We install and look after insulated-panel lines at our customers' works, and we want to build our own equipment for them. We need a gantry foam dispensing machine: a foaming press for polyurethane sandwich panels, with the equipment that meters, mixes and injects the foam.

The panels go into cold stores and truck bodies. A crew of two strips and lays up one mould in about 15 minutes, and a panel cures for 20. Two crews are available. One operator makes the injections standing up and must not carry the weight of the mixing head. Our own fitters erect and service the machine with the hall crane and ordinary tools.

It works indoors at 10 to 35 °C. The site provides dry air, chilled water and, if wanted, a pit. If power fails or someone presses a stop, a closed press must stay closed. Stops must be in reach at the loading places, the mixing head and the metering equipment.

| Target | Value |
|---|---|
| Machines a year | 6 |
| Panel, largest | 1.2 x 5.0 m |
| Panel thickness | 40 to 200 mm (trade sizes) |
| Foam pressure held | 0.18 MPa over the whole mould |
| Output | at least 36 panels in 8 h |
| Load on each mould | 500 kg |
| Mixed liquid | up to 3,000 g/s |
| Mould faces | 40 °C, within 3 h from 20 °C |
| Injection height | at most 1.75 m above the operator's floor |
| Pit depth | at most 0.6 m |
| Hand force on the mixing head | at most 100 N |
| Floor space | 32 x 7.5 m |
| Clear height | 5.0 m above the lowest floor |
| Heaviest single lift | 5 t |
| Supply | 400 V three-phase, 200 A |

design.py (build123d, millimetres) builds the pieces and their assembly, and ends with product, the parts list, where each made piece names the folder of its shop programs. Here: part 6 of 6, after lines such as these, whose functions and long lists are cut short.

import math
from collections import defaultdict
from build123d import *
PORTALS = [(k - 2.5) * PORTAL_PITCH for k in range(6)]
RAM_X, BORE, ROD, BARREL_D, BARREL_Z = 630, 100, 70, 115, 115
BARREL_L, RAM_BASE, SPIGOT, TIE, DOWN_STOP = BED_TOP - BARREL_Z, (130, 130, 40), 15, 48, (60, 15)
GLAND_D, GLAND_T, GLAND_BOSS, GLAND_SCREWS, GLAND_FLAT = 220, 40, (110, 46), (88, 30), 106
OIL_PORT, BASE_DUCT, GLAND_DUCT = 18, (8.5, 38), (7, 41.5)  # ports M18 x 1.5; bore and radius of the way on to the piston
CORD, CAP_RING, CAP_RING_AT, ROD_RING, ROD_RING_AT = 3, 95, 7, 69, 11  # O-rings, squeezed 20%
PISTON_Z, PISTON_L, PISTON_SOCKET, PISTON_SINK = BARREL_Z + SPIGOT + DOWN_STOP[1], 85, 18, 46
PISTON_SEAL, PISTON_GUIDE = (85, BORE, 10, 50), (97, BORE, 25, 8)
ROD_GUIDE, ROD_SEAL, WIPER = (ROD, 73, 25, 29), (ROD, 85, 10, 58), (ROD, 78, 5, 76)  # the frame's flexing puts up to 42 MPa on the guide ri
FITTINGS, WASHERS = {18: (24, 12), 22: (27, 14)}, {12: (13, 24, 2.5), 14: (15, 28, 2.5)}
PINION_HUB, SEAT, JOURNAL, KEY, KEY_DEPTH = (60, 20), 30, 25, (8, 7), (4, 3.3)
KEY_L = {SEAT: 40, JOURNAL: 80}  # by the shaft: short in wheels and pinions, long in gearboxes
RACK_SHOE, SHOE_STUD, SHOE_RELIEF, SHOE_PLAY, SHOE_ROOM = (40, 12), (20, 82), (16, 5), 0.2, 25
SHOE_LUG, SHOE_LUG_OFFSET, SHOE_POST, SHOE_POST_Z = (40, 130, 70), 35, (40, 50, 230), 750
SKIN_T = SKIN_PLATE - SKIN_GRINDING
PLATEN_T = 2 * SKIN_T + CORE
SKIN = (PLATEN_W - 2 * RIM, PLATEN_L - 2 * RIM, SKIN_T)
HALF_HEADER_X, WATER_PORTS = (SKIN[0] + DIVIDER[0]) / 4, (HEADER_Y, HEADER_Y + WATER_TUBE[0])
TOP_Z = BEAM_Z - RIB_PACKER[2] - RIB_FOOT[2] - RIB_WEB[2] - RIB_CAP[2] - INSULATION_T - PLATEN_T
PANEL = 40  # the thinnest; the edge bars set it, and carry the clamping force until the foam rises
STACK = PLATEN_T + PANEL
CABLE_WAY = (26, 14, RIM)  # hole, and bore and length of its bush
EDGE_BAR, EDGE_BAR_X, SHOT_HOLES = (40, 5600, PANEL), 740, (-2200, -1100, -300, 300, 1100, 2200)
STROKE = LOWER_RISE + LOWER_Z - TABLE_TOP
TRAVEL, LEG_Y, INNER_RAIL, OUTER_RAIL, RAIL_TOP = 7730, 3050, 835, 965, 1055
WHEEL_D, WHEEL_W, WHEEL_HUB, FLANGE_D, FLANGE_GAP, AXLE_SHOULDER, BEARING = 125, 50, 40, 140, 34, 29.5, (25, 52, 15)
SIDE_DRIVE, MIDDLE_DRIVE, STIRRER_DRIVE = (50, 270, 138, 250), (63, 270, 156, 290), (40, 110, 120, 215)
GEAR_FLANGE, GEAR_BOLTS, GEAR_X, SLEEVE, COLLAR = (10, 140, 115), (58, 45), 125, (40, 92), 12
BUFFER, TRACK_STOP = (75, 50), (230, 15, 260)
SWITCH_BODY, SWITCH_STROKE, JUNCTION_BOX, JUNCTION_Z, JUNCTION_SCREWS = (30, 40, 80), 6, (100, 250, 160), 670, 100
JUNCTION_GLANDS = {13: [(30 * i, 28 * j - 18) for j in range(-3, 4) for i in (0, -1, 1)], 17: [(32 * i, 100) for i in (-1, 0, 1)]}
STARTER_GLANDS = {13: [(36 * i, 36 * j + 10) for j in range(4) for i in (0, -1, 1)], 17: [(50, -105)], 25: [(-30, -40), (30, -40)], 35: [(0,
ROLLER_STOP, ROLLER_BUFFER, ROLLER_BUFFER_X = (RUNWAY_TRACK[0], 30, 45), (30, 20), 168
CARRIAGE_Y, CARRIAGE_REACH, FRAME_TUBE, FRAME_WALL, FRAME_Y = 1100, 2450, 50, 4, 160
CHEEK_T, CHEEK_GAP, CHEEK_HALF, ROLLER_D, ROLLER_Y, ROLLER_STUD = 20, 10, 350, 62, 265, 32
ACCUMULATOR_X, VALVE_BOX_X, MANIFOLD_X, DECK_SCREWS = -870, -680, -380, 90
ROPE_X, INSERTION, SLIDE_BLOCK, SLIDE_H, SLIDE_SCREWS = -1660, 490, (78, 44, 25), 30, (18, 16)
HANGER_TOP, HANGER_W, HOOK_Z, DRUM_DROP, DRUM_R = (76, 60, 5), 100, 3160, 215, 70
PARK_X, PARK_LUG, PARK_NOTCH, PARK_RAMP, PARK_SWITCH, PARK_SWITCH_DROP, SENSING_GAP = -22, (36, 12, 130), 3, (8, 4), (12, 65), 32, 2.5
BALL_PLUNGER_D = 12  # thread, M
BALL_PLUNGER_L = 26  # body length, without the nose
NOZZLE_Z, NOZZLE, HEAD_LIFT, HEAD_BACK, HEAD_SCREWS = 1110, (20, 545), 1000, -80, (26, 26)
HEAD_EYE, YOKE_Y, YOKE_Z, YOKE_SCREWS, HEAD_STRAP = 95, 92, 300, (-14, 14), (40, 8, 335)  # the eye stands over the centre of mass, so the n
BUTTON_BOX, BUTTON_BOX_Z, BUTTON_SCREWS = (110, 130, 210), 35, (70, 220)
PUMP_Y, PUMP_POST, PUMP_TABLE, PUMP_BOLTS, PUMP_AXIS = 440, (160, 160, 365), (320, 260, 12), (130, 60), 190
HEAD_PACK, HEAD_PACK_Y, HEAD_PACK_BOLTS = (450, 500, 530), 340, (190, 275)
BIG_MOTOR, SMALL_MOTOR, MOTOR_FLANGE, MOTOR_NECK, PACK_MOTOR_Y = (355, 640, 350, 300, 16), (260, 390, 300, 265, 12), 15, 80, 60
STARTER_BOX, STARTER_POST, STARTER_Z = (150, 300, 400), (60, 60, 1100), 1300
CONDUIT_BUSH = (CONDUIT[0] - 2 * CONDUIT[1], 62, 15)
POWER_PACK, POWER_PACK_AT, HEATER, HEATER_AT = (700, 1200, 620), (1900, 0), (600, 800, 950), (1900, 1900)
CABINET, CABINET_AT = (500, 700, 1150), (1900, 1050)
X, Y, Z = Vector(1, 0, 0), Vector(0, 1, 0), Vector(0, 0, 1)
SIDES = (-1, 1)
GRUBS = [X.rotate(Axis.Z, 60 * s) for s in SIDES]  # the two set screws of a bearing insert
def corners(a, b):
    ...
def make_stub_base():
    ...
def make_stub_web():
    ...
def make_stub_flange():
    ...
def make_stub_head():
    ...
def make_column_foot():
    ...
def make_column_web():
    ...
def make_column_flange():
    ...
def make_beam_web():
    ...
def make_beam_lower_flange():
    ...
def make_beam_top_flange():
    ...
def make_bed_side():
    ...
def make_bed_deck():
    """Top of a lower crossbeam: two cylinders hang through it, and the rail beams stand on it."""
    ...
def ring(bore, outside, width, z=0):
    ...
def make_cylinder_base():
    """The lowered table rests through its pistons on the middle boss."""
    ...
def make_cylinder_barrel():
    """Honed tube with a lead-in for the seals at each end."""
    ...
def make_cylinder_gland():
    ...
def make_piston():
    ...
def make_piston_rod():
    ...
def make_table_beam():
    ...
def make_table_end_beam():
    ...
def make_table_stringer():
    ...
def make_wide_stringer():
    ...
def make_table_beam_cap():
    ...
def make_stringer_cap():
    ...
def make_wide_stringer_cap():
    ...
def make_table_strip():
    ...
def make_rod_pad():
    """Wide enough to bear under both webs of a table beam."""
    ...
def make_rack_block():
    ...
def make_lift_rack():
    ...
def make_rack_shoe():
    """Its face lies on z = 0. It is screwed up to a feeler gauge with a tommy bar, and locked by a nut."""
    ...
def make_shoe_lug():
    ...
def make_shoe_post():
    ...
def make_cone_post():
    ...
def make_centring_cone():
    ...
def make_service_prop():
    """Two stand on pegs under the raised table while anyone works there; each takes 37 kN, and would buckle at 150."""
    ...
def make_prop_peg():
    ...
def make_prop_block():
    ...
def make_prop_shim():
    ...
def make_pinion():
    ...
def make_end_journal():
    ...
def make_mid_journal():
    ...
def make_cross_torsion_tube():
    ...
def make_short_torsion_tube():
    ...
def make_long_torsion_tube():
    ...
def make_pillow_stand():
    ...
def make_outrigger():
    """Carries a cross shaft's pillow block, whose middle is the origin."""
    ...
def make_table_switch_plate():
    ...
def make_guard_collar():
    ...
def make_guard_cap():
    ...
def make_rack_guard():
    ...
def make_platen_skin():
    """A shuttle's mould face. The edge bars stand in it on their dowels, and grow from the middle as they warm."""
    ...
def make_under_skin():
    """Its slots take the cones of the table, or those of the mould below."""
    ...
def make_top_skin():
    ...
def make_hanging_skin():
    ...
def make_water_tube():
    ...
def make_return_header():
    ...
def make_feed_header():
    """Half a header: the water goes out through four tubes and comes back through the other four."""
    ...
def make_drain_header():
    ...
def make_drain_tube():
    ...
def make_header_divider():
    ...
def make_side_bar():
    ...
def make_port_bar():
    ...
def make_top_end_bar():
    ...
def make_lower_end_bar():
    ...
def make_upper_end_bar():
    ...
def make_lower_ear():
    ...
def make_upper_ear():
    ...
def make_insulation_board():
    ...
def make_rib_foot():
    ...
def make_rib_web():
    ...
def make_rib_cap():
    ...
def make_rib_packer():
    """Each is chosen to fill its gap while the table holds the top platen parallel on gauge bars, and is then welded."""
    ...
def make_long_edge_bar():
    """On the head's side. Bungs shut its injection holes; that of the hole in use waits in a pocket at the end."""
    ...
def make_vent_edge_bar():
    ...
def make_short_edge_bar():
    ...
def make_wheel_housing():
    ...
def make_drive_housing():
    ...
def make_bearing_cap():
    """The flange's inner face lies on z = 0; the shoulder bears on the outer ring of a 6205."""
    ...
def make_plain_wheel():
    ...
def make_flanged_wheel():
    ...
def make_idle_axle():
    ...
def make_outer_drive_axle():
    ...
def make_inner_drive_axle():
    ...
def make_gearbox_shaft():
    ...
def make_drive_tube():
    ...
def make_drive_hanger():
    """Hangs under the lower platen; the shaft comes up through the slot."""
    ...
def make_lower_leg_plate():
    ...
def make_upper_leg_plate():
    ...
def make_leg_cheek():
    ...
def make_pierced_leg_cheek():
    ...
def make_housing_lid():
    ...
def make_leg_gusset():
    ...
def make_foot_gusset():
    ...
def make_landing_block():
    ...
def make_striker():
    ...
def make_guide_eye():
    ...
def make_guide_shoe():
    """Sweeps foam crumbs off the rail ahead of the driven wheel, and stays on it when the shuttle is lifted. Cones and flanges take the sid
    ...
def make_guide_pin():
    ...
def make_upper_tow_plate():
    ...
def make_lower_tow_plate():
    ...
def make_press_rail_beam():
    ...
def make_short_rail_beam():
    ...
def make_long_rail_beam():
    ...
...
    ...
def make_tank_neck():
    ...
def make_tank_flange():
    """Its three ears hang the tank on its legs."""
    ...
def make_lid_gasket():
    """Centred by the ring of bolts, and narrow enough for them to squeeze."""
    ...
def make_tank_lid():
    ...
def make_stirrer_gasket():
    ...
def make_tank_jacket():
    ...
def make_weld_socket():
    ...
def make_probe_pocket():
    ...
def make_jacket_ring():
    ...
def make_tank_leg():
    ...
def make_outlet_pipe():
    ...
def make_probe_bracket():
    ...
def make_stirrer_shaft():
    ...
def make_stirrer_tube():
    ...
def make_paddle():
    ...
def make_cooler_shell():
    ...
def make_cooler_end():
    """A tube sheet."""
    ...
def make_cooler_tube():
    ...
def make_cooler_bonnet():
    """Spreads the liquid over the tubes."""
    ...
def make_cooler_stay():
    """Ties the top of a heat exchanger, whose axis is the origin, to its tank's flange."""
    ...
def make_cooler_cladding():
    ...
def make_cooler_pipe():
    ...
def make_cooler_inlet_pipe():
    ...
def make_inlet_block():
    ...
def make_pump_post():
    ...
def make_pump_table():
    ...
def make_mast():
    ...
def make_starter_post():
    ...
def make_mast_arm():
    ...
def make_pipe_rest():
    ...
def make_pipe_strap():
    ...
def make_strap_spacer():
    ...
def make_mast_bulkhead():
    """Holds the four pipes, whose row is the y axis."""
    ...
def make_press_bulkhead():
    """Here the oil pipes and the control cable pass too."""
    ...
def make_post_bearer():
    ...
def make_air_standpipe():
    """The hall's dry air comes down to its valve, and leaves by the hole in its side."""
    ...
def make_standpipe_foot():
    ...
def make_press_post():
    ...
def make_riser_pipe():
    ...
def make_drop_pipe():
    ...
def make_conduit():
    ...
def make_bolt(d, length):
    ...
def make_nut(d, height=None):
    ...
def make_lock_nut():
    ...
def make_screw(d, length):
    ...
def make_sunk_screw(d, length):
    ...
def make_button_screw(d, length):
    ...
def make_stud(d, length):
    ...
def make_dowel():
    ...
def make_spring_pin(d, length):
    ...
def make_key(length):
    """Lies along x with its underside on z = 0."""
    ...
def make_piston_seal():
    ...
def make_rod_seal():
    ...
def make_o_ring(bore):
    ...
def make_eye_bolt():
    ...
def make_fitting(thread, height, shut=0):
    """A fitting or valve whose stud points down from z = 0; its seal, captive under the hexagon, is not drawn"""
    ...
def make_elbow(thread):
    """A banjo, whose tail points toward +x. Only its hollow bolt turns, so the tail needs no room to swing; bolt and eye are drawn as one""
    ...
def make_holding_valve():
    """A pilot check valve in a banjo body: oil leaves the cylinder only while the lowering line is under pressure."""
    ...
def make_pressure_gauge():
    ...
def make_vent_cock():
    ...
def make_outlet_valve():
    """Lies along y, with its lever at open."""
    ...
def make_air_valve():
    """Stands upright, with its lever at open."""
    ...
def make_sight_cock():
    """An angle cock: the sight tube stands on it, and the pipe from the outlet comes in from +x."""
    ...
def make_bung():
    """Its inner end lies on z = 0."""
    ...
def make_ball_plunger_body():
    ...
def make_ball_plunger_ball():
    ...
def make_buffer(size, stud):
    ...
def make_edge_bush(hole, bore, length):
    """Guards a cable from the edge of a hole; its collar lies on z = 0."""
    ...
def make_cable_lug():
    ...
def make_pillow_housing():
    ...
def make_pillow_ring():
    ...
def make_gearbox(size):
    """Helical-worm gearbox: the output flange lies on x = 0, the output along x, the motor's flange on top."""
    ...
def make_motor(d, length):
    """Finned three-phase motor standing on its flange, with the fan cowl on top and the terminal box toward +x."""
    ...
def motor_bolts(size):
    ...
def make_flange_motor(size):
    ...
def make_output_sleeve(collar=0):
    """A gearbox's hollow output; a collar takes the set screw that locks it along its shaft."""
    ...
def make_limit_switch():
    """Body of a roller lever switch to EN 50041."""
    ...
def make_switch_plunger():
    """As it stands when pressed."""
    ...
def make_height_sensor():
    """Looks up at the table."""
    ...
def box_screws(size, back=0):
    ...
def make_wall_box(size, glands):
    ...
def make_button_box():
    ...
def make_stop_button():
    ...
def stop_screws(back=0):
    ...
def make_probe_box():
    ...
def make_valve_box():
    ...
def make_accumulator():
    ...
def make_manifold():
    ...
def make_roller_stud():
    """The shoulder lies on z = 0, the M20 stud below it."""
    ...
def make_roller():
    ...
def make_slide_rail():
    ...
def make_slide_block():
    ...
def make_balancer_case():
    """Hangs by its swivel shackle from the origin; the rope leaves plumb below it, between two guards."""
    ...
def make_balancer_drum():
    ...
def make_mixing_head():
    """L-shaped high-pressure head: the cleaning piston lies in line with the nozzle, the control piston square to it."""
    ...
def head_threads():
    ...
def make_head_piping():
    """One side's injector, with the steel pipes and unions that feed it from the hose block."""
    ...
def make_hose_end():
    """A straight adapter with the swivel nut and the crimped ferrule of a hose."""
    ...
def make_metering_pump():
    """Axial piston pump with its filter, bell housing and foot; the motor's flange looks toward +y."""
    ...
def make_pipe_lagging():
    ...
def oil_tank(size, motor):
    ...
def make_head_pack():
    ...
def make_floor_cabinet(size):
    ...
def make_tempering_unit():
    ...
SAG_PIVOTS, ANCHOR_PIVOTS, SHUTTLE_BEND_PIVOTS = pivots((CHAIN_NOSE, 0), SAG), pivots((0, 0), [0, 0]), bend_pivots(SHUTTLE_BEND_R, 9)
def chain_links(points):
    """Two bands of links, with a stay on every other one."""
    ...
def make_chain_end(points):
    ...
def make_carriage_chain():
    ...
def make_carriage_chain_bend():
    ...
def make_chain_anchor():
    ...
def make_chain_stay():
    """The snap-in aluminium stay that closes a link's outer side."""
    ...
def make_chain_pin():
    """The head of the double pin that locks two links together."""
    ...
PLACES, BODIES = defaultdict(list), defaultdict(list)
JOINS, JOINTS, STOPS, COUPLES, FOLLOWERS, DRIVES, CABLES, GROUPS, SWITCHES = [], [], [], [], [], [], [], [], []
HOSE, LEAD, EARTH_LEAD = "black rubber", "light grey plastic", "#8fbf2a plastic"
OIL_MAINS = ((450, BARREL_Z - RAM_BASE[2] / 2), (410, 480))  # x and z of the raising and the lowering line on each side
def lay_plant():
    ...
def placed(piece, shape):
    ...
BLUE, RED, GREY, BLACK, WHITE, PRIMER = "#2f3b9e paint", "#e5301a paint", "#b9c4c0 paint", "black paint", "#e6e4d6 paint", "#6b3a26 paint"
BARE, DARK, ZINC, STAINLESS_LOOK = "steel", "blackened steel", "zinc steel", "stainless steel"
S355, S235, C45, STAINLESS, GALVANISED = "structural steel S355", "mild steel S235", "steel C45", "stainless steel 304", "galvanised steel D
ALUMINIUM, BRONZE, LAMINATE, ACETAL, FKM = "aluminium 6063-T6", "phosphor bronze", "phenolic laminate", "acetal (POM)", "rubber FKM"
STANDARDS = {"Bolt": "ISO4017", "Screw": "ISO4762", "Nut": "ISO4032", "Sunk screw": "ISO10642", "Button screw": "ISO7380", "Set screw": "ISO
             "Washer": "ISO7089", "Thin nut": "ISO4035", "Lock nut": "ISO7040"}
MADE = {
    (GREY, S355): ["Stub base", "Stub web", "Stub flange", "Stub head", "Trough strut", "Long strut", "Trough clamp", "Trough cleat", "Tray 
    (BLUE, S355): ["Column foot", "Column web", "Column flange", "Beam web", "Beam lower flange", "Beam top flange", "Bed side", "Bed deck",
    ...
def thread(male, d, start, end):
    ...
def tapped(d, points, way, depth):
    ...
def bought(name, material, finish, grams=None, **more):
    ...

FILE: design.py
def screwed_in(name, d):
    return bought(name, STAINLESS, STAINLESS_LOOK, threads=[thread(True, d, (0, 0, 0), (0, 0, -FITTINGS[d][1]))])


def gearmotor_pieces(kind, name, gearbox, motor, finish="#2f79b5 paint", **output):
    return {f"{kind} gearbox": bought(name, "aluminium", finish, gearbox), f"{kind} motor": bought(name, "aluminium", WHITE, motor),
            f"{kind} output": bought(name, "steel", BARE, 550, **output)}


def folder(name):
    """One shape in several colours has one folder."""
    return "_".join(word for word in name.lower().split() if word not in ("red", "yellow", "blue"))

def list_pieces():
    chain, pillow = "energy chain, pitch 90, 60 x 230, with aluminium stays", "cast pillow block with a ball bearing insert of size 206, for a 30 mm shaft"
    roller, slide, balancer = "flanged track roller 62 on needle bearings, stud M20", "profile rail and carriage 20, standard, 568 long, 17.8 kN", "spring balancer 45 to 55 kg, 2 m of rope, with drum brake"
    pump = "variable axial piston metering pump 55 cm3 with suction filter, relief valve, bell housing and coupling, 200 bar"  # two give 3000 g/s at 145 bar, 2200 g/s at 200
    head_pack, press_pack = "hydraulic power pack 75 l, 16 l/min, 160 bar", "hydraulic power pack 400 l, double pump 170 l/min, 220 bar, with relief and lowering brake valves and pressure transducer"
    switch, plunger = "roller lever limit switch EN 50041, spring return, 24 V 3 A, IP66", "ball plunger M12 x 26, socket, steel, 30 to 55 N"
    head = "high-pressure polyurethane mixing head, self-cleaning, outlet 14, 200 bar, 300 to 3200 g/s"
    in_collar = tapped(6, [(0, SLEEVE[0] / 2, (SLEEVE[1] + COLLAR) / 2)], -Y, (SLEEVE[0] - JOURNAL) / 2)
    on_deck = tapped(8, [(0, s * DECK_SCREWS, 0) for s in SIDES], Z, 14)
    return {
        **{name: {"folder": folder(name), "material": material, "finish": finish} for (finish, material), names in MADE.items() for name in names},
        "Cylinder gland": {"folder": "cylinder_gland", "material": S355, "finish": BLACK, "threads": tapped(16, [(x, y, 0) for x, y in corners(TIE, TIE)], Z, GLAND_T)},
        "Rack shoe": {"folder": "rack_shoe", "material": BRONZE, "finish": "bronze", "threads": [thread(True, SHOE_STUD[0], (0, 0, SHOE_STUD[1]), (0, 0, RACK_SHOE[1] + SHOE_RELIEF[1]))]},
        **{name: {"folder": folder(name), "material": S355, "finish": BLUE, "threads": tapped(SHOE_STUD[0], [(-SHOE_LUG[0] / 2, 0, 0)], X, SHOE_LUG[0])} for name in ("Shoe lug", "Shoe post")},
        **{name: {"bought": f"{STANDARDS[kind]} {size}"} for name in PLACES for kind, _, size in [name.rpartition(" ")] if kind in STANDARDS},
        **gearmotor_pieces("Side", "helical-worm gearbox 40:1 with brake motor IEC 71, 0.37 kW 400 V, hollow shaft 25", 7000, 8500, threads=in_collar),
        **gearmotor_pieces("Middle", "helical-worm gearbox 40:1 with brake motor IEC 80, 0.75 kW 400 V, hollow shaft 25", 10000, 13000, threads=in_collar),
        **gearmotor_pieces("Carriage", "helical-worm gearbox 20:1 with brake motor IEC 71, 0.37 kW 400 V, absolute encoder, hollow shaft 25", 7000, 9000),
        **gearmotor_pieces("Stirrer", "stirrer worm gearbox 30:1 with motor IEC 63, 0.18 kW 400 V, sealed flange, hollow shaft 25", 3500, 4500, WHITE),  # its shaft seal holds 4 bar
        "Piston seal": bought("hydraulic piston seal 85 x 100 x 10, 400 bar", "polyurethane rubber", "blue plastic"),
        "Rod seal": bought("polyurethane lip ring for a 70 mm rod, groove 85 x 10, 400 bar", "polyurethane rubber", "blue plastic"),
        "Wiper": bought("rod wiper 70 x 78 x 5", "rubber NBR", HOSE),
        "Piston guide ring": bought("guide tape 25 x 1.5, fabric-reinforced phenolic, 100 MPa, cut for a 100 mm bore", LAMINATE, "brown plastic", flexible=True),
        "Rod guide ring": bought("guide tape 25 x 1.5, fabric-reinforced phenolic, 100 MPa, cut for a 70 mm rod", LAMINATE, "brown plastic", flexible=True),
        "Cap O-ring": {"bought": "ORING 95x3"},
        "Rod O-ring": {"bought": "ORING 69x3"},
        "Tie rod": {"bought": "ROD M16x780", "finish": DARK},
        "Bearing outer ring": {"bought": "BEARING 6205"},
        "Bearing inner ring": {"bought": "BEARING 6205"},
        **{f"Key {length}": bought(f"parallel key DIN6885 A 8 x 7 x {length}, steel C45", C45, BARE) for length in KEY_L.values()},
        "Spring pin 6": bought("spring pin ISO 8752 6 x 60", "spring steel", DARK),
        "Spring pin 8": bought("spring pin ISO 8752 8 x 35", "spring steel", DARK),
        "Spring pin 10": bought("spring pin ISO 8752 10 x 50", "spring steel", DARK),
        "Elbow M18": screwed_in("banjo elbow with hollow bolt M18x1.5 and seals, for 15 mm pipe, 315 bar", 18),
        "Elbow M22": screwed_in("banjo hose elbow with hollow bolt M22x1.5 and seals", 22),
        "Hose tail": screwed_in("straight hose fitting M22x1.5 with seal", 22),
        "Filling coupling": screwed_in("self-closing filling coupling M22x1.5 with seal", 22),
        "Safety valve": screwed_in("safety valve 4 bar M22x1.5 with seal", 22),
        "Pressure gauge": screwed_in("pressure gauge 63, 0 to 6 bar, on an adapter M22x1.5 with seal", 22),
        "Vent cock": screwed_in("vent cock M22x1.5 with seal", 22),
        "Blanking plug": screwed_in("hexagon blanking plug M18x1.5 with seal", 18),
        "Holding valve": screwed_in("banjo pilot check valve with hollow bolt M18x1.5 and seals, pilot ratio 4:1, 30 l/min, 350 bar", 18) | {"material": "steel", "finish": ZINC},
        "Outlet valve": bought("three-piece ball valve DN40 with weld ends, PTFE seats, 40 bar", "steel", ZINC, 2600),
        "Air valve": bought("three-piece ball valve DN20 with weld ends, PTFE seats, 40 bar", "steel", ZINC, 700),
        "Sight cock": bought("level gauge cock with a ball check that shuts if the tube breaks, 16 bar", STAINLESS, RED, 450, threads=tapped(8, [(0, 0, 0)], Z, 14)),
        "Dowel": {"bought": "ISO2338 16x50"},
        "Bung": bought("silicone pull plug for a 21 mm hole", "silicone rubber", "red rubber"),
        "Ball plunger": bought(plunger, "mild steel", DARK, 17.52, threads=[thread(True, BALL_PLUNGER_D, (0, 0, -BALL_PLUNGER_L), (0, 0, 0))]),
        "Plunger ball": bought(plunger, "hardened steel", BARE, 2.093),
        "Park switch": bought("inductive proximity switch M12x1 x 65, 4 mm, 24 V", "brass", ZINC, 30, threads=[thread(True, 12, (0, 0, 0), (0, 0, -PARK_SWITCH[1])) | {"pitch": 1}]),
        "Height sensor": bought("laser distance sensor 0.1 to 1 m, 24 V, 4 to 20 mA", "zinc", BLACK, 150),
        "Stop button": bought("emergency stop button in a metal box, 24 V, 2 NC, IP65", "aluminium", "#e3d23c paint", 450, threads=tapped(5, stop_screws(), X, 14)),
        "Cable lug": bought("tinned tubular cable lug for an M8 earth screw", "copper", ZINC),
        "Cable bush": bought("rubber edge bush for a 26 mm hole", "rubber EPDM", HOSE),
        "Conduit bush": bought("rubber edge bush for a 70 mm bore", "rubber EPDM", HOSE),
        "Roller buffer": bought("rubber buffer 30 x 20 with stud M8", "rubber NR", HOSE, 35, threads=[thread(True, 8, (0, 0, 0), (0, 0, -20))]),
        "Eye bolt": bought("lifting eye bolt DIN 580 M10", "steel", ZINC, threads=[thread(True, 10, (0, 0, 0), (0, 0, -17))]),
        "Buffer": bought("rubber buffer 75 x 50 with stud M12", "rubber NR", HOSE, 460, threads=[thread(True, 12, (0, 0, 0), (0, 0, -37))]),
        "Pillow block": bought(pillow, "cast iron", "#4f7f92 paint", 1080),
        "Pillow block ring": bought(pillow, "bearing steel 100Cr6", BARE, 150, threads=[thread(False, 6, 20 * way + 17 * Z, 15 * way + 17 * Z) for way in GRUBS]),
        "Limit switch": bought(switch, "zinc", "light grey paint", 220),
        "Switch plunger": bought(switch, "PA6-GF30", "#e8701a plastic", 30),
        "Junction box": bought("junction box 250 x 160 x 100 with terminals, earth bar and glands, 400 V, IP65", "steel", GREY, 2500, threads=tapped(8, box_screws(JUNCTION_BOX), X, 14)),
        "Starter box": bought("motor starter box 400 x 300 x 150 with 125 A isolator, fuses, contactors, overload relays, earth bar and glands, 400 V, IP65", "steel", GREY, 14000,
                              threads=tapped(8, box_screws(STARTER_BOX), X, 14)),
        "Mains cabinet": bought("mains cabinet 400 V 200 A with main switch, fuses, contactors, earth bar and glands, IP54", "steel", GREY, 110000),
        "Shuttle chain": bought(chain, "PA6-GF30", "black plastic"),
        "Shuttle chain bend": bought(chain, "PA6-GF30", "black plastic"),
        "Carriage chain": bought(chain, "PA6-GF30", "black plastic"),
        "Carriage chain bend": bought(chain, "PA6-GF30", "black plastic"),
        "Chain anchor": bought(chain, "PA6-GF30", "black plastic"),
        "Chain pin": bought(chain, "PA6", "yellow plastic"),
        "Chain stay": bought(chain, "aluminium", "aluminium"),
        "Roller stud": bought(roller, "steel", BARE, 270, threads=[thread(True, 20, (0, 0, 0), (0, 0, -ROLLER_STUD))]),
        "Roller": bought(roller, "bearing steel 100Cr6", BARE, 790),
        "Accumulator": bought("bladder accumulator 10 l, 330 bar, precharged to 110 bar, on saddles, with safety block: gauge, shut-off, relief and 24 V dump valve",
                              "steel", "#27508f paint", 34000, threads=on_deck),
        "Valve box": bought("enclosed solenoid valve bank 24 V 60 W, two 4/2 valves for a mixing head, with terminals", "steel", WHITE, 9000, threads=on_deck),
        "Manifold": bought("recycle valve manifold, six ways, 250 bar", "steel", RED, 24000, threads=on_deck),
        "Slide rail": bought(slide, "steel", BARE, 1260),
        "Slide block": bought(slide, "steel", BARE, 300, threads=tapped(5, [(x, y, SLIDE_H) for x, y in corners(*SLIDE_SCREWS)], -Z, 6)),
        "Balancer": bought(balancer, "aluminium", "aluminium", 11000),
        "Balancer drum": bought(balancer, "aluminium", "aluminium", 1800),
        "Button box": bought("push button station 24 V with four buttons and emergency stop, 2 NC", "aluminium", GREY, 1500,
                             threads=tapped(8, [(-BUTTON_BOX[0] / 2, 0, z - BUTTON_BOX_Z) for z in BUTTON_SCREWS], X, 14)),
        "Mixing head": bought(head, "tool steel", DARK, 29000, threads=[each for row in head_threads() for each in tapped(*row)]),
        "Head piping": bought(head, "steel", ZINC, 2500),
        "Hose end": screwed_in("straight hose end with swivel nut and adapter M18x1.5 with seal, 250 bar", 18),
        "Head gauge": screwed_in("pressure gauge 63, 0 to 250 bar, on an adapter M22x1.5 with seal", 22),
        "Probe box": bought("temperature transmitter Pt100 with 8 mm stem, 24 V, 4 to 20 mA", "aluminium", WHITE, 400, threads=tapped(8, [(0, 0, 0)], Z, 14)),
        "Pipe lagging": bought("slit foam rubber pipe sleeve 28 x 14", "foam", HOSE),
        "Metering pump": bought(pump, "cast iron", GREY, 65000, threads=tapped(16, [(x, 100, PUMP_AXIS + z) for x, z in motor_bolts(BIG_MOTOR)], -Y, 24)),
        "Pump motor": bought("three-phase flange motor, frame 180, 22 kW 400 V, 1470 rpm", "cast iron", GREY, 180000),
        "Head power pack": bought(head_pack, "steel", BLUE, 130000, threads=tapped(12, [(x, PACK_MOTOR_Y + y, HEAD_PACK[2]) for x, y in motor_bolts(SMALL_MOTOR)], -Z, 24)),
        "Head pack motor": bought("three-phase flange motor, frame 132, 5.5 kW 400 V, 1450 rpm", "aluminium", BLUE, 40000),
        "Press power pack": bought(press_pack, "steel", BLUE, 560000, threads=tapped(16, [(x, PACK_MOTOR_Y + y, POWER_PACK[2]) for x, y in motor_bolts(BIG_MOTOR)], -Z, 24)),
        "Water heater": bought("water temperature control unit 24 kW 400 V with pump, mixing valve, thermostat and thermal cut-out", "steel", GREY, 160000),
        "Tempering unit": bought("two-circuit water temperature control unit 7 kW 400 V with pumps, chilled water valves, thermostats and thermal cut-outs", "steel", GREY, 80000),
    }


def shot(height):
    """The head is raised to an injection hole, pushed in for the shot and drawn back."""
    return [{"move": {"balancer drum": -math.degrees((height - NOZZLE_Z) / DRUM_R)}, "seconds": 0.8},
            {"move": {"insertion": INSERTION}, "seconds": 0.6}, {"move": {"insertion": 0}, "seconds": 0.6}]


if __name__ == "__main__":
    order = lay_plant()
    assembly = Compound(children=[
        *placed("Stub base", make_stub_base()),  # Stub base
        *placed("Stub web", make_stub_web()),  # Stub web
        *placed("Stub flange", make_stub_flange()),  # Stub flange
        *placed("Stub head", make_stub_head()),  # Stub head
        *placed("Column foot", make_column_foot()),  # Column foot
        *placed("Column web", make_column_web()),  # Column web
        *placed("Column flange", make_column_flange()),  # Column flange
        *placed("Beam web", make_beam_web()),  # Beam web
        *placed("Beam lower flange", make_beam_lower_flange()),  # Beam lower flange
        *placed("Beam top flange", make_beam_top_flange()),  # Beam top flange
        *placed("Bed side", make_bed_side()),  # Bed side
        *placed("Bed deck", make_bed_deck()),  # Bed deck
        *placed("Cylinder base", make_cylinder_base()),  # Cylinder base
        *placed("Cylinder barrel", make_cylinder_barrel()),  # Cylinder barrel
        *placed("Cylinder gland", make_cylinder_gland()),  # Cylinder gland
        *placed("Piston", make_piston()),  # Piston
        *placed("Piston rod", make_piston_rod()),  # Piston rod
        *placed("Table beam", make_table_beam()),  # Table beam
        *placed("Table end beam", make_table_end_beam()),  # Table end beam
        *placed("Table stringer", make_table_stringer()),  # Table stringer
        *placed("Wide stringer", make_wide_stringer()),  # Wide stringer
        *placed("Table beam cap", make_table_beam_cap()),  # Table beam cap
        *placed("Stringer cap", make_stringer_cap()),  # Stringer cap
        *placed("Wide stringer cap", make_wide_stringer_cap()),  # Wide stringer cap
        *placed("Table strip", make_table_strip()),  # Table strip
        *placed("Rod pad", make_rod_pad()),  # Rod pad
        *placed("Rack block", make_rack_block()),  # Rack block
        *placed("Lift rack", make_lift_rack()),  # Lift rack
        *placed("Rack shoe", make_rack_shoe()),  # Rack shoe
        *placed("Shoe lug", make_shoe_lug()),  # Shoe lug
        *placed("Shoe post", make_shoe_post()),  # Shoe post
        *placed("Cone post", make_cone_post()),  # Cone post
        *placed("Centring cone", make_centring_cone()),  # Centring cone
        *placed("Service prop", make_service_prop()),  # Service prop
        *placed("Prop peg", make_prop_peg()),  # Prop peg
        *placed("Prop block", make_prop_block()),  # Prop block
        *placed("Prop shim", make_prop_shim()),  # Prop shim
        *placed("Pinion", make_pinion()),  # Pinion
        *placed("End journal", make_end_journal()),  # End journal
        *placed("Mid journal", make_mid_journal()),  # Mid journal
        *placed("Cross torsion tube", make_cross_torsion_tube()),  # Cross torsion tube
        *placed("Short torsion tube", make_short_torsion_tube()),  # Short torsion tube
        *placed("Long torsion tube", make_long_torsion_tube()),  # Long torsion tube
        *placed("Pillow stand", make_pillow_stand()),  # Pillow stand
        *placed("Table switch plate", make_table_switch_plate()),  # Table switch plate
        *placed("Outrigger", make_outrigger()),  # Outrigger
        *placed("Guard collar", make_guard_collar()),  # Guard collar
        *placed("Rack guard", make_rack_guard()),  # Rack guard
        *placed("Guard cap", make_guard_cap()),  # Guard cap
        *placed("Platen skin", make_platen_skin()),  # Platen skin
        *placed("Under skin", make_under_skin()),  # Under skin
        *placed("Top skin", make_top_skin()),  # Top skin
        *placed("Hanging skin", make_hanging_skin()),  # Hanging skin
        *placed("Water tube", make_water_tube()),  # Water tube
        *placed("Return header", make_return_header()),  # Return header
        *placed("Feed header", make_feed_header()),  # Feed header
        *placed("Header divider", make_header_divider()),  # Header divider
        *placed("Drain header", make_drain_header()),  # Drain header
        *placed("Drain tube", make_drain_tube()),  # Drain tube
        *placed("Side bar", make_side_bar()),  # Side bar
        *placed("Top end bar", make_top_end_bar()),  # Top end bar
        *placed("Port bar", make_port_bar()),  # Port bar
        *placed("Lower end bar", make_lower_end_bar()),  # Lower end bar
        *placed("Upper end bar", make_upper_end_bar()),  # Upper end bar
        *placed("Lower ear", make_lower_ear()),  # Lower ear
        *placed("Upper ear", make_upper_ear()),  # Upper ear
        *placed("Insulation board", make_insulation_board()),  # Insulation board
        *placed("Rib foot", make_rib_foot()),  # Rib foot
        *placed("Rib web", make_rib_web()),  # Rib web
        *placed("Rib cap", make_rib_cap()),  # Rib cap
        *placed("Rib packer", make_rib_packer()),  # Rib packer
        *placed("Long edge bar", make_long_edge_bar()),  # Long edge bar
        *placed("Vent edge bar", make_vent_edge_bar()),  # Vent edge bar
        *placed("Short edge bar", make_short_edge_bar()),  # Short edge bar
        *placed("Wheel housing", make_wheel_housing()),  # Wheel housing
        *placed("Drive housing", make_drive_housing()),  # Drive housing
        *placed("Bearing cap", make_bearing_cap()),  # Bearing cap
        *placed("Plain wheel", make_plain_wheel()),  # Plain wheel
        *placed("Flanged wheel", make_flanged_wheel()),  # Flanged wheel
        *placed("Idle axle", make_idle_axle()),  # Idle axle
        *placed("Outer drive axle", make_outer_drive_axle()),  # Outer drive axle
        *placed("Inner drive axle", make_inner_drive_axle()),  # Inner drive axle
        *placed("Gearbox shaft", make_gearbox_shaft()),  # Gearbox shaft
        *placed("Drive tube", make_drive_tube()),  # Drive tube
        *placed("Drive hanger", make_drive_hanger()),  # Drive hanger
        *placed("Lower leg plate", make_lower_leg_plate()),  # Lower leg plate
        *placed("Upper leg plate", make_upper_leg_plate()),  # Upper leg plate
        *placed("Leg cheek", make_leg_cheek()),  # Leg cheek
        *placed("Pierced leg cheek", make_pierced_leg_cheek()),  # Pierced leg cheek
        *placed("Leg gusset", make_leg_gusset()),  # Leg gusset
        *placed("Housing lid", make_housing_lid()),  # Housing lid
        *placed("Foot gusset", make_foot_gusset()),  # Foot gusset
        *placed("Landing block", make_landing_block()),  # Landing block
        *placed("Striker", make_striker()),  # Striker
        *placed("Guide eye", make_guide_eye()),  # Guide eye
        *placed("Guide shoe", make_guide_shoe()),  # Guide shoe
        *placed("Guide pin", make_guide_pin()),  # Guide pin
        *placed("Upper tow plate", make_upper_tow_plate()),  # Upper tow plate
        *placed("Lower tow plate", make_lower_tow_plate()),  # Lower tow plate
        *placed("Press rail beam", make_press_rail_beam()),  # Press rail beam
        *placed("Short rail beam", make_short_rail_beam()),  # Short rail beam
        *placed("Long rail beam", make_long_rail_beam()),  # Long rail beam
        *placed("Press rail", make_press_rail()),  # Press rail
        *placed("Short rail", make_short_rail()),  # Short rail
        *placed("Long rail", make_long_rail()),  # Long rail
        *placed("Rail pad", make_rail_pad()),  # Rail pad
        *placed("Beam end plate", make_beam_end_plate()),  # Beam end plate
        *placed("Joint plate", make_joint_plate()),  # Joint plate
        *placed("Buffer bracket", make_buffer_bracket()),  # Buffer bracket
        *placed("Pedestal post", make_pedestal_post()),  # Pedestal post
        *placed("Pedestal gusset", make_pedestal_gusset()),  # Pedestal gusset
        *placed("Pedestal foot", make_pedestal_foot()),  # Pedestal foot
        *placed("Stand head", make_stand_head()),  # Stand head
        *placed("Stand face", make_stand_face()),  # Stand face
        *placed("Stand side", make_stand_side()),  # Stand side
        *placed("Stand base", make_stand_base()),  # Stand base
        *placed("Track stop", make_track_stop()),  # Track stop
        *placed("Switch plate", make_switch_plate()),  # Switch plate
        *placed("Switch tab", make_switch_tab()),  # Switch tab
        *placed("Stop tab", make_stop_tab()),  # Stop tab
        *placed("Junction plate", make_junction_plate()),  # Junction plate
        *placed("Trough wall", make_trough_wall()),  # Trough wall
        *placed("Spliced trough wall", make_spliced_trough_wall()),  # Spliced trough wall
        *placed("Splice plate", make_splice_plate()),  # Splice plate
        *placed("Glide tray", make_glide_tray()),  # Glide tray
        *placed("Tray ramp", make_tray_ramp()),  # Tray ramp
        *placed("Tray bridge", make_tray_bridge()),  # Tray bridge
        *placed("Trough strut", make_trough_strut()),  # Trough strut
        *placed("Long strut", make_long_strut()),  # Long strut
        *placed("Trough clamp", make_trough_clamp()),  # Trough clamp
        *placed("Trough cleat", make_trough_cleat()),  # Trough cleat
        *placed("Trough post", make_trough_post()),  # Trough post
        *placed("Post base", make_post_base()),  # Post base
        *placed("Floor duct", make_floor_duct()),  # Floor duct
        *placed("Duct sleeper", make_duct_sleeper()),  # Duct sleeper
        *placed("Runway foot", make_runway_foot()),  # Runway foot
        *placed("Runway web", make_runway_web()),  # Runway web
        *placed("Runway cap", make_runway_cap()),  # Runway cap
        *placed("Runway track", make_runway_track()),  # Runway track
        *placed("Track rack", make_track_rack()),  # Track rack
        *placed("Runway stop", make_runway_stop()),  # Runway stop
        *placed("Stop foot", make_stop_foot()),  # Stop foot
        *placed("Roller stop", make_roller_stop()),  # Roller stop
        *placed("Tray bearer", make_tray_bearer()),  # Tray bearer
        *placed("Chain tray", make_chain_tray()),  # Chain tray
        *placed("Middle tray", make_middle_tray()),  # Middle tray
        *placed("Anchor tray", make_anchor_tray()),  # Anchor tray
        *placed("Front cheek", make_front_cheek()),  # Front cheek
        *placed("Rear cheek", make_rear_cheek()),  # Rear cheek
        *placed("Cheek pad", make_cheek_pad()),  # Cheek pad
        *placed("Carriage bumper", make_carriage_bumper()),  # Carriage bumper
        *placed("Carriage sill", make_carriage_sill()),  # Carriage sill
        *placed("Carriage post", make_carriage_post()),  # Carriage post
        *placed("Carriage rail", make_carriage_rail()),  # Carriage rail
        *placed("Carriage tie", make_carriage_tie()),  # Carriage tie
        *placed("Carriage panel", make_carriage_panel()),  # Carriage panel
        *placed("Carriage deck", make_carriage_deck()),  # Carriage deck
        *placed("Carriage tow plate", make_carriage_tow_plate()),  # Carriage tow plate
        *placed("Terminal plate", make_terminal_plate()),  # Terminal plate
        *placed("Jib post", make_jib_post()),  # Jib post
        *placed("Jib arm", make_jib_arm()),  # Jib arm
        *placed("Jib brace", make_jib_brace()),  # Jib brace
        *placed("Jib cap", make_jib_cap()),  # Jib cap
        *placed("Horn saddle", make_horn_saddle()),  # Horn saddle
        *placed("Jib", make_jib()),  # Jib
        *placed("Jib rib", make_jib_rib()),  # Jib rib
        *placed("Jib stay", make_jib_stay()),  # Jib stay
        *placed("Slide stop", make_slide_stop()),  # Slide stop
        *placed("Park lug", make_park_lug()),  # Park lug
        *placed("Hose horn", make_hose_horn()),  # Hose horn
        *placed("Horn knob", make_horn_knob()),  # Horn knob
        *placed("Horn sleeve", make_horn_sleeve()),  # Horn sleeve
        *placed("Pinion shaft", make_pinion_shaft()),  # Pinion shaft
        *placed("End washer", make_end_washer()),  # End washer
        *placed("Hanger top", make_hanger_top()),  # Hanger top
        *placed("Hanger", make_hanger()),  # Hanger
        *placed("Head plate", make_head_plate()),  # Head plate
        *placed("Head arm", make_head_arm()),  # Head arm
        *placed("Head strap", make_head_strap()),  # Head strap
        *placed("Head handle", make_head_handle()),  # Head handle
        *placed("Skid runner", make_skid_runner()),  # Skid runner
        *placed("Skid foot", make_skid_foot()),  # Skid foot
        *placed("Skid side", make_skid_side()),  # Skid side
        *placed("Skid end", make_skid_end()),  # Skid end
        *placed("Skid tie", make_skid_tie()),  # Skid tie
        *placed("Skid deck", make_skid_deck()),  # Skid deck
        *placed("Tread plate", make_tread_plate()),  # Tread plate
        *placed("Tank shell", make_tank_shell()),  # Tank shell
        *placed("Tank bottom", make_tank_bottom()),  # Tank bottom
        *placed("Tank top", make_tank_top()),  # Tank top
        *placed("Tank neck", make_tank_neck()),  # Tank neck
        *placed("Tank flange", make_tank_flange()),  # Tank flange
        *placed("Lid gasket", make_lid_gasket()),  # Lid gasket
        *placed("Tank lid", make_tank_lid()),  # Tank lid
        *placed("Tank jacket", make_tank_jacket()),  # Tank jacket
        *placed("Weld socket", make_weld_socket()),  # Weld socket
        *placed("Probe pocket", make_probe_pocket()),  # Probe pocket
        *placed("Jacket ring", make_jacket_ring()),  # Jacket ring
        *placed("Tank leg", make_tank_leg()),  # Tank leg
        *placed("Outlet pipe", make_outlet_pipe()),  # Outlet pipe
        *placed("Stirrer gasket", make_stirrer_gasket()),  # Stirrer gasket
        *placed("Cooler stay", make_cooler_stay()),  # Cooler stay
        *placed("Probe bracket", make_probe_bracket()),  # Probe bracket
        *placed("Stirrer shaft", make_stirrer_shaft()),  # Stirrer shaft
        *placed("Stirrer tube", make_stirrer_tube()),  # Stirrer tube
        *placed("Paddle", make_paddle()),  # Paddle
        *placed("Red cooler shell", make_cooler_shell()),  # Red cooler shell
        *placed("Yellow cooler shell", make_cooler_shell()),  # Yellow cooler shell
        *placed("Cooler end", make_cooler_end()),  # Cooler end
        *placed("Cooler tube", make_cooler_tube()),  # Cooler tube
        *placed("Cooler bonnet", make_cooler_bonnet()),  # Cooler bonnet
        *placed("Cooler cladding", make_cooler_cladding()),  # Cooler cladding
        *placed("Cooler pipe", make_cooler_pipe()),  # Cooler pipe
        *placed("Cooler inlet pipe", make_cooler_inlet_pipe()),  # Cooler inlet pipe
        *placed("Inlet block", make_inlet_block()),  # Inlet block
        *placed("Blue terminal plate", make_terminal_plate()),  # Blue terminal plate
        *placed("Pump post", make_pump_post()),  # Pump post
        *placed("Pump table", make_pump_table()),  # Pump table
        *placed("Mast", make_mast()),  # Mast
        *placed("Starter post", make_starter_post()),  # Starter post
        *placed("Mast arm", make_mast_arm()),  # Mast arm
        *placed("Pipe rest", make_pipe_rest()),  # Pipe rest
        *placed("Pipe strap", make_pipe_strap()),  # Pipe strap
        *placed("Strap spacer", make_strap_spacer()),  # Strap spacer
        *placed("Air standpipe", make_air_standpipe()),  # Air standpipe
        *placed("Standpipe foot", make_standpipe_foot()),  # Standpipe foot
        *placed("Mast bulkhead", make_mast_bulkhead()),  # Mast bulkhead
        *placed("Press bulkhead", make_press_bulkhead()),  # Press bulkhead
        *placed("Press post", make_press_post()),  # Press post
        *placed("Post bearer", make_post_bearer()),  # Post bearer
        *placed("Riser pipe", make_riser_pipe()),  # Riser pipe
        *placed("Drop pipe", make_drop_pipe()),  # Drop pipe
        *placed("Conduit", make_conduit()),  # Conduit
        *placed("Piston seal", make_piston_seal()),  # Piston seal
        *placed("Piston guide ring", ring(*PISTON_GUIDE[:3])),  # Piston guide ring
        *placed("Rod guide ring", ring(*ROD_GUIDE[:3])),  # Rod guide ring
        *placed("Rod seal", make_rod_seal()),  # Rod seal
        *placed("Wiper", ring(*WIPER[:3])),  # Wiper
        *placed("Cap O-ring", make_o_ring(CAP_RING)),  # Cap O-ring
        *placed("Rod O-ring", make_o_ring(ROD_RING)),  # Rod O-ring
        *placed("Tie rod", make_stud(16, 780)),  # Tie rod
        *placed("Elbow M18", make_elbow(18)),  # Elbow M18
        *placed("Elbow M22", make_elbow(22)),  # Elbow M22
        *placed("Hose tail", make_fitting(22, 40)),  # Hose tail
        *placed("Filling coupling", make_fitting(22, 35, 5)),  # Filling coupling
        *placed("Safety valve", make_fitting(22, 70, 50)),  # Safety valve
        *placed("Pressure gauge", make_pressure_gauge()),  # Pressure gauge
        *placed("Head gauge", make_pressure_gauge()),  # Head gauge
        *placed("Vent cock", make_vent_cock()),  # Vent cock
        *placed("Blanking plug", make_fitting(18, 8, 12)),  # Blanking plug
        *placed("Holding valve", make_holding_valve()),  # Holding valve
        *placed("Outlet valve", make_outlet_valve()),  # Outlet valve
        *placed("Air valve", make_air_valve()),  # Air valve
        *placed("Sight cock", make_sight_cock()),  # Sight cock
        *placed("Dowel", make_dowel()),  # Dowel
        *placed("Bung", make_bung()),  # Bung
        *placed("Ball plunger", make_ball_plunger_body()),  # Ball plunger
        *placed("Plunger ball", make_ball_plunger_ball()),  # Plunger ball
        *placed("Park switch", make_stud(*PARK_SWITCH)),  # Park switch
        *placed("Height sensor", make_height_sensor()),  # Height sensor
        *placed("Stop button", make_stop_button()),  # Stop button
        *placed("Cable lug", make_cable_lug()),  # Cable lug
        *placed("Conduit bush", make_edge_bush(*CONDUIT_BUSH)),  # Conduit bush
        *placed("Cable bush", make_edge_bush(*CABLE_WAY)),  # Cable bush
        *placed("Pillow block", make_pillow_housing()),  # Pillow block
        *placed("Pillow block ring", make_pillow_ring()),  # Pillow block ring
        *placed("Bearing outer ring", ring(34, *BEARING[1:])),  # Bearing outer ring
        *placed("Bearing inner ring", ring(BEARING[0], 33.6, BEARING[2])),  # Bearing inner ring
        *placed("Key 40", make_key(40)),  # Key 40
        *placed("Key 80", make_key(80)),  # Key 80
        *placed("Spring pin 6", make_spring_pin(6, 60)),  # Spring pin 6
        *placed("Spring pin 8", make_spring_pin(8, 35)),  # Spring pin 8
        *placed("Spring pin 10", make_spring_pin(10, 50)),  # Spring pin 10
        *placed("Buffer", make_buffer(BUFFER, (12, 37))),  # Buffer
        *placed("Roller buffer", make_buffer(ROLLER_BUFFER, (8, 20))),  # Roller buffer
        *placed("Side gearbox", make_gearbox(SIDE_DRIVE)),  # Side gearbox
        *placed("Side motor", make_motor(*SIDE_DRIVE[2:])),  # Side motor
        *placed("Side output", make_output_sleeve(COLLAR)),  # Side output
        *placed("Middle gearbox", make_gearbox(MIDDLE_DRIVE)),  # Middle gearbox
        *placed("Middle motor", make_motor(*MIDDLE_DRIVE[2:])),  # Middle motor
        *placed("Middle output", make_output_sleeve(COLLAR)),  # Middle output
        *placed("Carriage gearbox", make_gearbox(SIDE_DRIVE)),  # Carriage gearbox
        *placed("Carriage motor", make_motor(*SIDE_DRIVE[2:])),  # Carriage motor
        *placed("Carriage output", make_output_sleeve()),  # Carriage output
        *placed("Stirrer gearbox", make_gearbox(STIRRER_DRIVE)),  # Stirrer gearbox
        *placed("Stirrer motor", make_motor(*STIRRER_DRIVE[2:])),  # Stirrer motor
        *placed("Stirrer output", make_output_sleeve()),  # Stirrer output
        *placed("Limit switch", make_limit_switch()),  # Limit switch
        *placed("Switch plunger", make_switch_plunger()),  # Switch plunger

        *placed("Junction box", make_wall_box(JUNCTION_BOX, JUNCTION_GLANDS)),  # Junction box
        *placed("Starter box", make_wall_box(STARTER_BOX, STARTER_GLANDS)),  # Starter box
        *placed("Shuttle chain", make_chain_end(SAG_PIVOTS)),  # Shuttle chain
        *placed("Shuttle chain bend", chain_links(SHUTTLE_BEND_PIVOTS)),  # Shuttle chain bend
        *placed("Carriage chain", make_carriage_chain()),  # Carriage chain
        *placed("Carriage chain bend", make_carriage_chain_bend()),  # Carriage chain bend
        *placed("Chain anchor", make_chain_anchor()),  # Chain anchor
        *placed("Chain pin", make_chain_pin()),  # Chain pin
        *placed("Chain stay", make_chain_stay()),  # Chain stay
        *placed("Roller stud", make_roller_stud()),  # Roller stud
        *placed("Roller", make_roller()),  # Roller
        *placed("Accumulator", make_accumulator()),  # Accumulator
        *placed("Valve box", make_valve_box()),  # Valve box
        *placed("Manifold", make_manifold()),  # Manifold
        *placed("Slide rail", make_slide_rail()),  # Slide rail
        *placed("Slide block", make_slide_block()),  # Slide block
        *placed("Balancer", make_balancer_case()),  # Balancer
        *placed("Balancer drum", make_balancer_drum()),  # Balancer drum
        *placed("Eye bolt", make_eye_bolt()),  # Eye bolt
        *placed("Button box", make_button_box()),  # Button box
        *placed("Mixing head", make_mixing_head()),  # Mixing head
        *placed("Head piping", make_head_piping()),  # Head piping
        *placed("Hose end", make_hose_end()),  # Hose end
        *placed("Probe box", make_probe_box()),  # Probe box
        *placed("Pipe lagging", make_pipe_lagging()),  # Pipe lagging
        *placed("Metering pump", make_metering_pump()),  # Metering pump
        *placed("Pump motor", make_flange_motor(BIG_MOTOR)),  # Pump motor
        *placed("Head power pack", make_head_pack()),  # Head power pack
        *placed("Head pack motor", make_flange_motor(SMALL_MOTOR)),  # Head pack motor
        *placed("Press power pack", oil_tank(POWER_PACK, BIG_MOTOR)),  # Press power pack
        *placed("Water heater", make_floor_cabinet(HEATER)),  # Water heater
        *placed("Tempering unit", make_tempering_unit()),  # Tempering unit
        *placed("Mains cabinet", make_floor_cabinet(CABINET)),  # Mains cabinet
        *placed("Bolt M8x20", make_bolt(8, 20)),  # Bolt M8x20
        *placed("Bolt M12x30", make_bolt(12, 30)),  # Bolt M12x30
        *placed("Bolt M12x45", make_bolt(12, 45)),  # Bolt M12x45
        *placed("Bolt M12x60", make_bolt(12, 60)),  # Bolt M12x60
        *placed("Bolt M14x35", make_bolt(14, 35)),  # Bolt M14x35
        *placed("Bolt M16x35", make_bolt(16, 35)),  # Bolt M16x35
        *placed("Bolt M16x40", make_bolt(16, 40)),  # Bolt M16x40
        *placed("Screw M5x10", make_screw(5, 10)),  # Screw M5x10
        *placed("Screw M5x16", make_screw(5, 16)),  # Screw M5x16
        *placed("Screw M5x35", make_screw(5, 35)),  # Screw M5x35
        *placed("Screw M8x10", make_screw(8, 10)),  # Screw M8x10
        *placed("Screw M8x16", make_screw(8, 16)),  # Screw M8x16
        *placed("Screw M8x20", make_screw(8, 20)),  # Screw M8x20
        *placed("Screw M8x25", make_screw(8, 25)),  # Screw M8x25
        *placed("Screw M8x70", make_screw(8, 70)),  # Screw M8x70
        *placed("Screw M10x25", make_screw(10, 25)),  # Screw M10x25
        *placed("Screw M10x40", make_screw(10, 40)),  # Screw M10x40
        *placed("Screw M10x45", make_screw(10, 45)),  # Screw M10x45
        *placed("Screw M12x60", make_screw(12, 60)),  # Screw M12x60
        *placed("Screw M16x45", make_screw(16, 45)),  # Screw M16x45
        *placed("Screw M20x50", make_screw(20, 50)),  # Screw M20x50
        *placed("Nut M6", make_nut(6)),  # Nut M6
        *placed("Nut M8", make_nut(8)),  # Nut M8
        *placed("Nut M12", make_nut(12)),  # Nut M12
        *placed("Nut M16", make_nut(16)),  # Nut M16
        *placed("Thin nut M12x1", make_nut(12, 6)),  # Thin nut M12x1
        *placed("Thin nut M20", make_nut(20, 10)),  # Thin nut M20
        *placed("Lock nut M12", make_lock_nut()),  # Lock nut M12
        *placed("Washer M12", ring(*WASHERS[12])),  # Washer M12
        *placed("Washer M14", ring(*WASHERS[14])),  # Washer M14
        *placed("Sunk screw M6x16", make_sunk_screw(6, 16)),  # Sunk screw M6x16
        *placed("Button screw M6x12", make_button_screw(6, 12)),  # Button screw M6x12
        *placed("Button screw M8x16", make_button_screw(8, 16)),  # Button screw M8x16
        *placed("Set screw M6x6", make_stud(6, 6)),  # Set screw M6x6
        *placed("Set screw M8x10", make_stud(8, 10)),  # Set screw M8x10
        *placed("Set screw M16x20", make_stud(16, 20)),  # Set screw M16x20
    ])

    product = {
        "name": "Two-level shuttle foaming press with travelling mixing head",
        "yearly": 6,
        "pieces": list_pieces(),
        "bodies": dict(BODIES),
        "joins": JOINS,  # welds are MAG fillets and butts; screws on what turns, travels or shakes are set with thread locker
        "joints": JOINTS,
        "stops": STOPS,
        "couples": COUPLES,
        "followers": FOLLOWERS,
        "drives": DRIVES,
        "tools": [{"on": "Mixing head-1", "at": [ROPE_X - HEAD_EYE + NOZZLE[1], CARRIAGE_Y, NOZZLE_Z], "payload_kg": 5},
                  *[{"on": f"Platen skin-{k + 1}", "at": list(place.position + SKIN_T * Z), "payload_kg": 500} for k, place in enumerate(PLACES["Platen skin"])]],
        # The console, with its PLC, inverters and two-channel safety relay, is left out: its cables end at the junction boxes.
        # The site's 400 V three-phase line ends at the mains cabinet's 200 A main switch. From there, each behind its own fuses:
        #   125 A by a 34 mm cable, 4 x 35 mm2, to the starter box on the skid: two pumps (41 A, 4 x 10 mm2), head pack (11 A), two stirrers (0.6 A)
        #     and tempering unit (10 A), each through a contactor and an overload relay;
        #   50 A by 22 mm cables, 4 x 10 mm2, to the press's power pack (41 A) and to the water heater (37 A);
        #   16 A to the console, whose inverters feed each lower shuttle's motor (2 A, 3 A peak), each upper shuttle's two (1.1 A, 1.7 A) and the
        #     carriage's (1.1 A, 1.7 A) by a 12 mm cable, 4 x 1.5 + 2 x 1 mm2, through its energy chain; the pair feeds the brake.
        # 24 V, fused 10 A, from the console: each limit switch and the table's height sensor by a 6 mm lead to a PLC input; the carriage's encoder,
        #   park switch and dump valve, and the head's two valves, two proximity switches and buttons by a 12 mm cable through the top chain and the
        #   valve box; press valves, pressure transducer and their contactors by a 16 mm cable to the mains cabinet; the skid's contactors, tank probes
        #   and stop button by a 16 mm cable over the pipe bridge to the starter box.
        # Carriage and lift move only while the park switch is made, and the carriage only while a button on the head is held. A shot needs the
        #   table at its closed height and the clamping pressure.
        # Press frame, skid, carriage and each shuttle have an earth screw and a lead of their own to an earth bar.
        # The emergency stops (head, console, skid, both loading stations) and the site's fence and light curtains open the safety relay, which cuts
        #   all inverters and pumps and lets the dump valve empty the accumulator; the holding valves keep the clamp shut.
        "cables": CABLES,
        "stands": False,
        "mounted": [f"{piece}-{k + 1}" for piece in ("Stub base", "Stand base", "Post base", "Duct sleeper") for k in range(len(PLACES[piece]))],
        "order": order,
        "show": [
            {"move": {"far lower": TRAVEL, "near lower": -TRAVEL, "near upper": TRAVEL, "far upper": -TRAVEL, "isocyanate stirrer": 720, "polyol stirrer": 720}, "seconds": 3},
            {"move": {"lift": STROKE}, "seconds": 1.5},
            *shot(TOP_Z - PANEL / 2),
            {"move": {"carriage": SHOT_HOLES[-1] - CARRIAGE_Y}, "seconds": 1.5},
            *shot(TOP_Z - PANEL / 2 - STACK),
        ],
        "spec": {"grams": 27_000_000, "volts": 400, "watts": 106_000, "hot": {"Water heater-1": 60},
                 "flows": [{"of": "water", "bar": 3, "bore": 9, **{end: [SKIN[0] / 2 - 10, y, TOP_Z + PLATEN_T / 2] for end, y in zip(("in", "out"), WATER_PORTS)}},
                           {"of": "oil", "bar": 210, "bore": 5, **{end: [RAM_X - x, PORTALS[0], z] for end, x, z in (("in", RAM_BASE[0] / 2, OIL_MAINS[0][1]), ("out", BASE_DUCT[1], PISTON_Z - 7))}}]},
    }
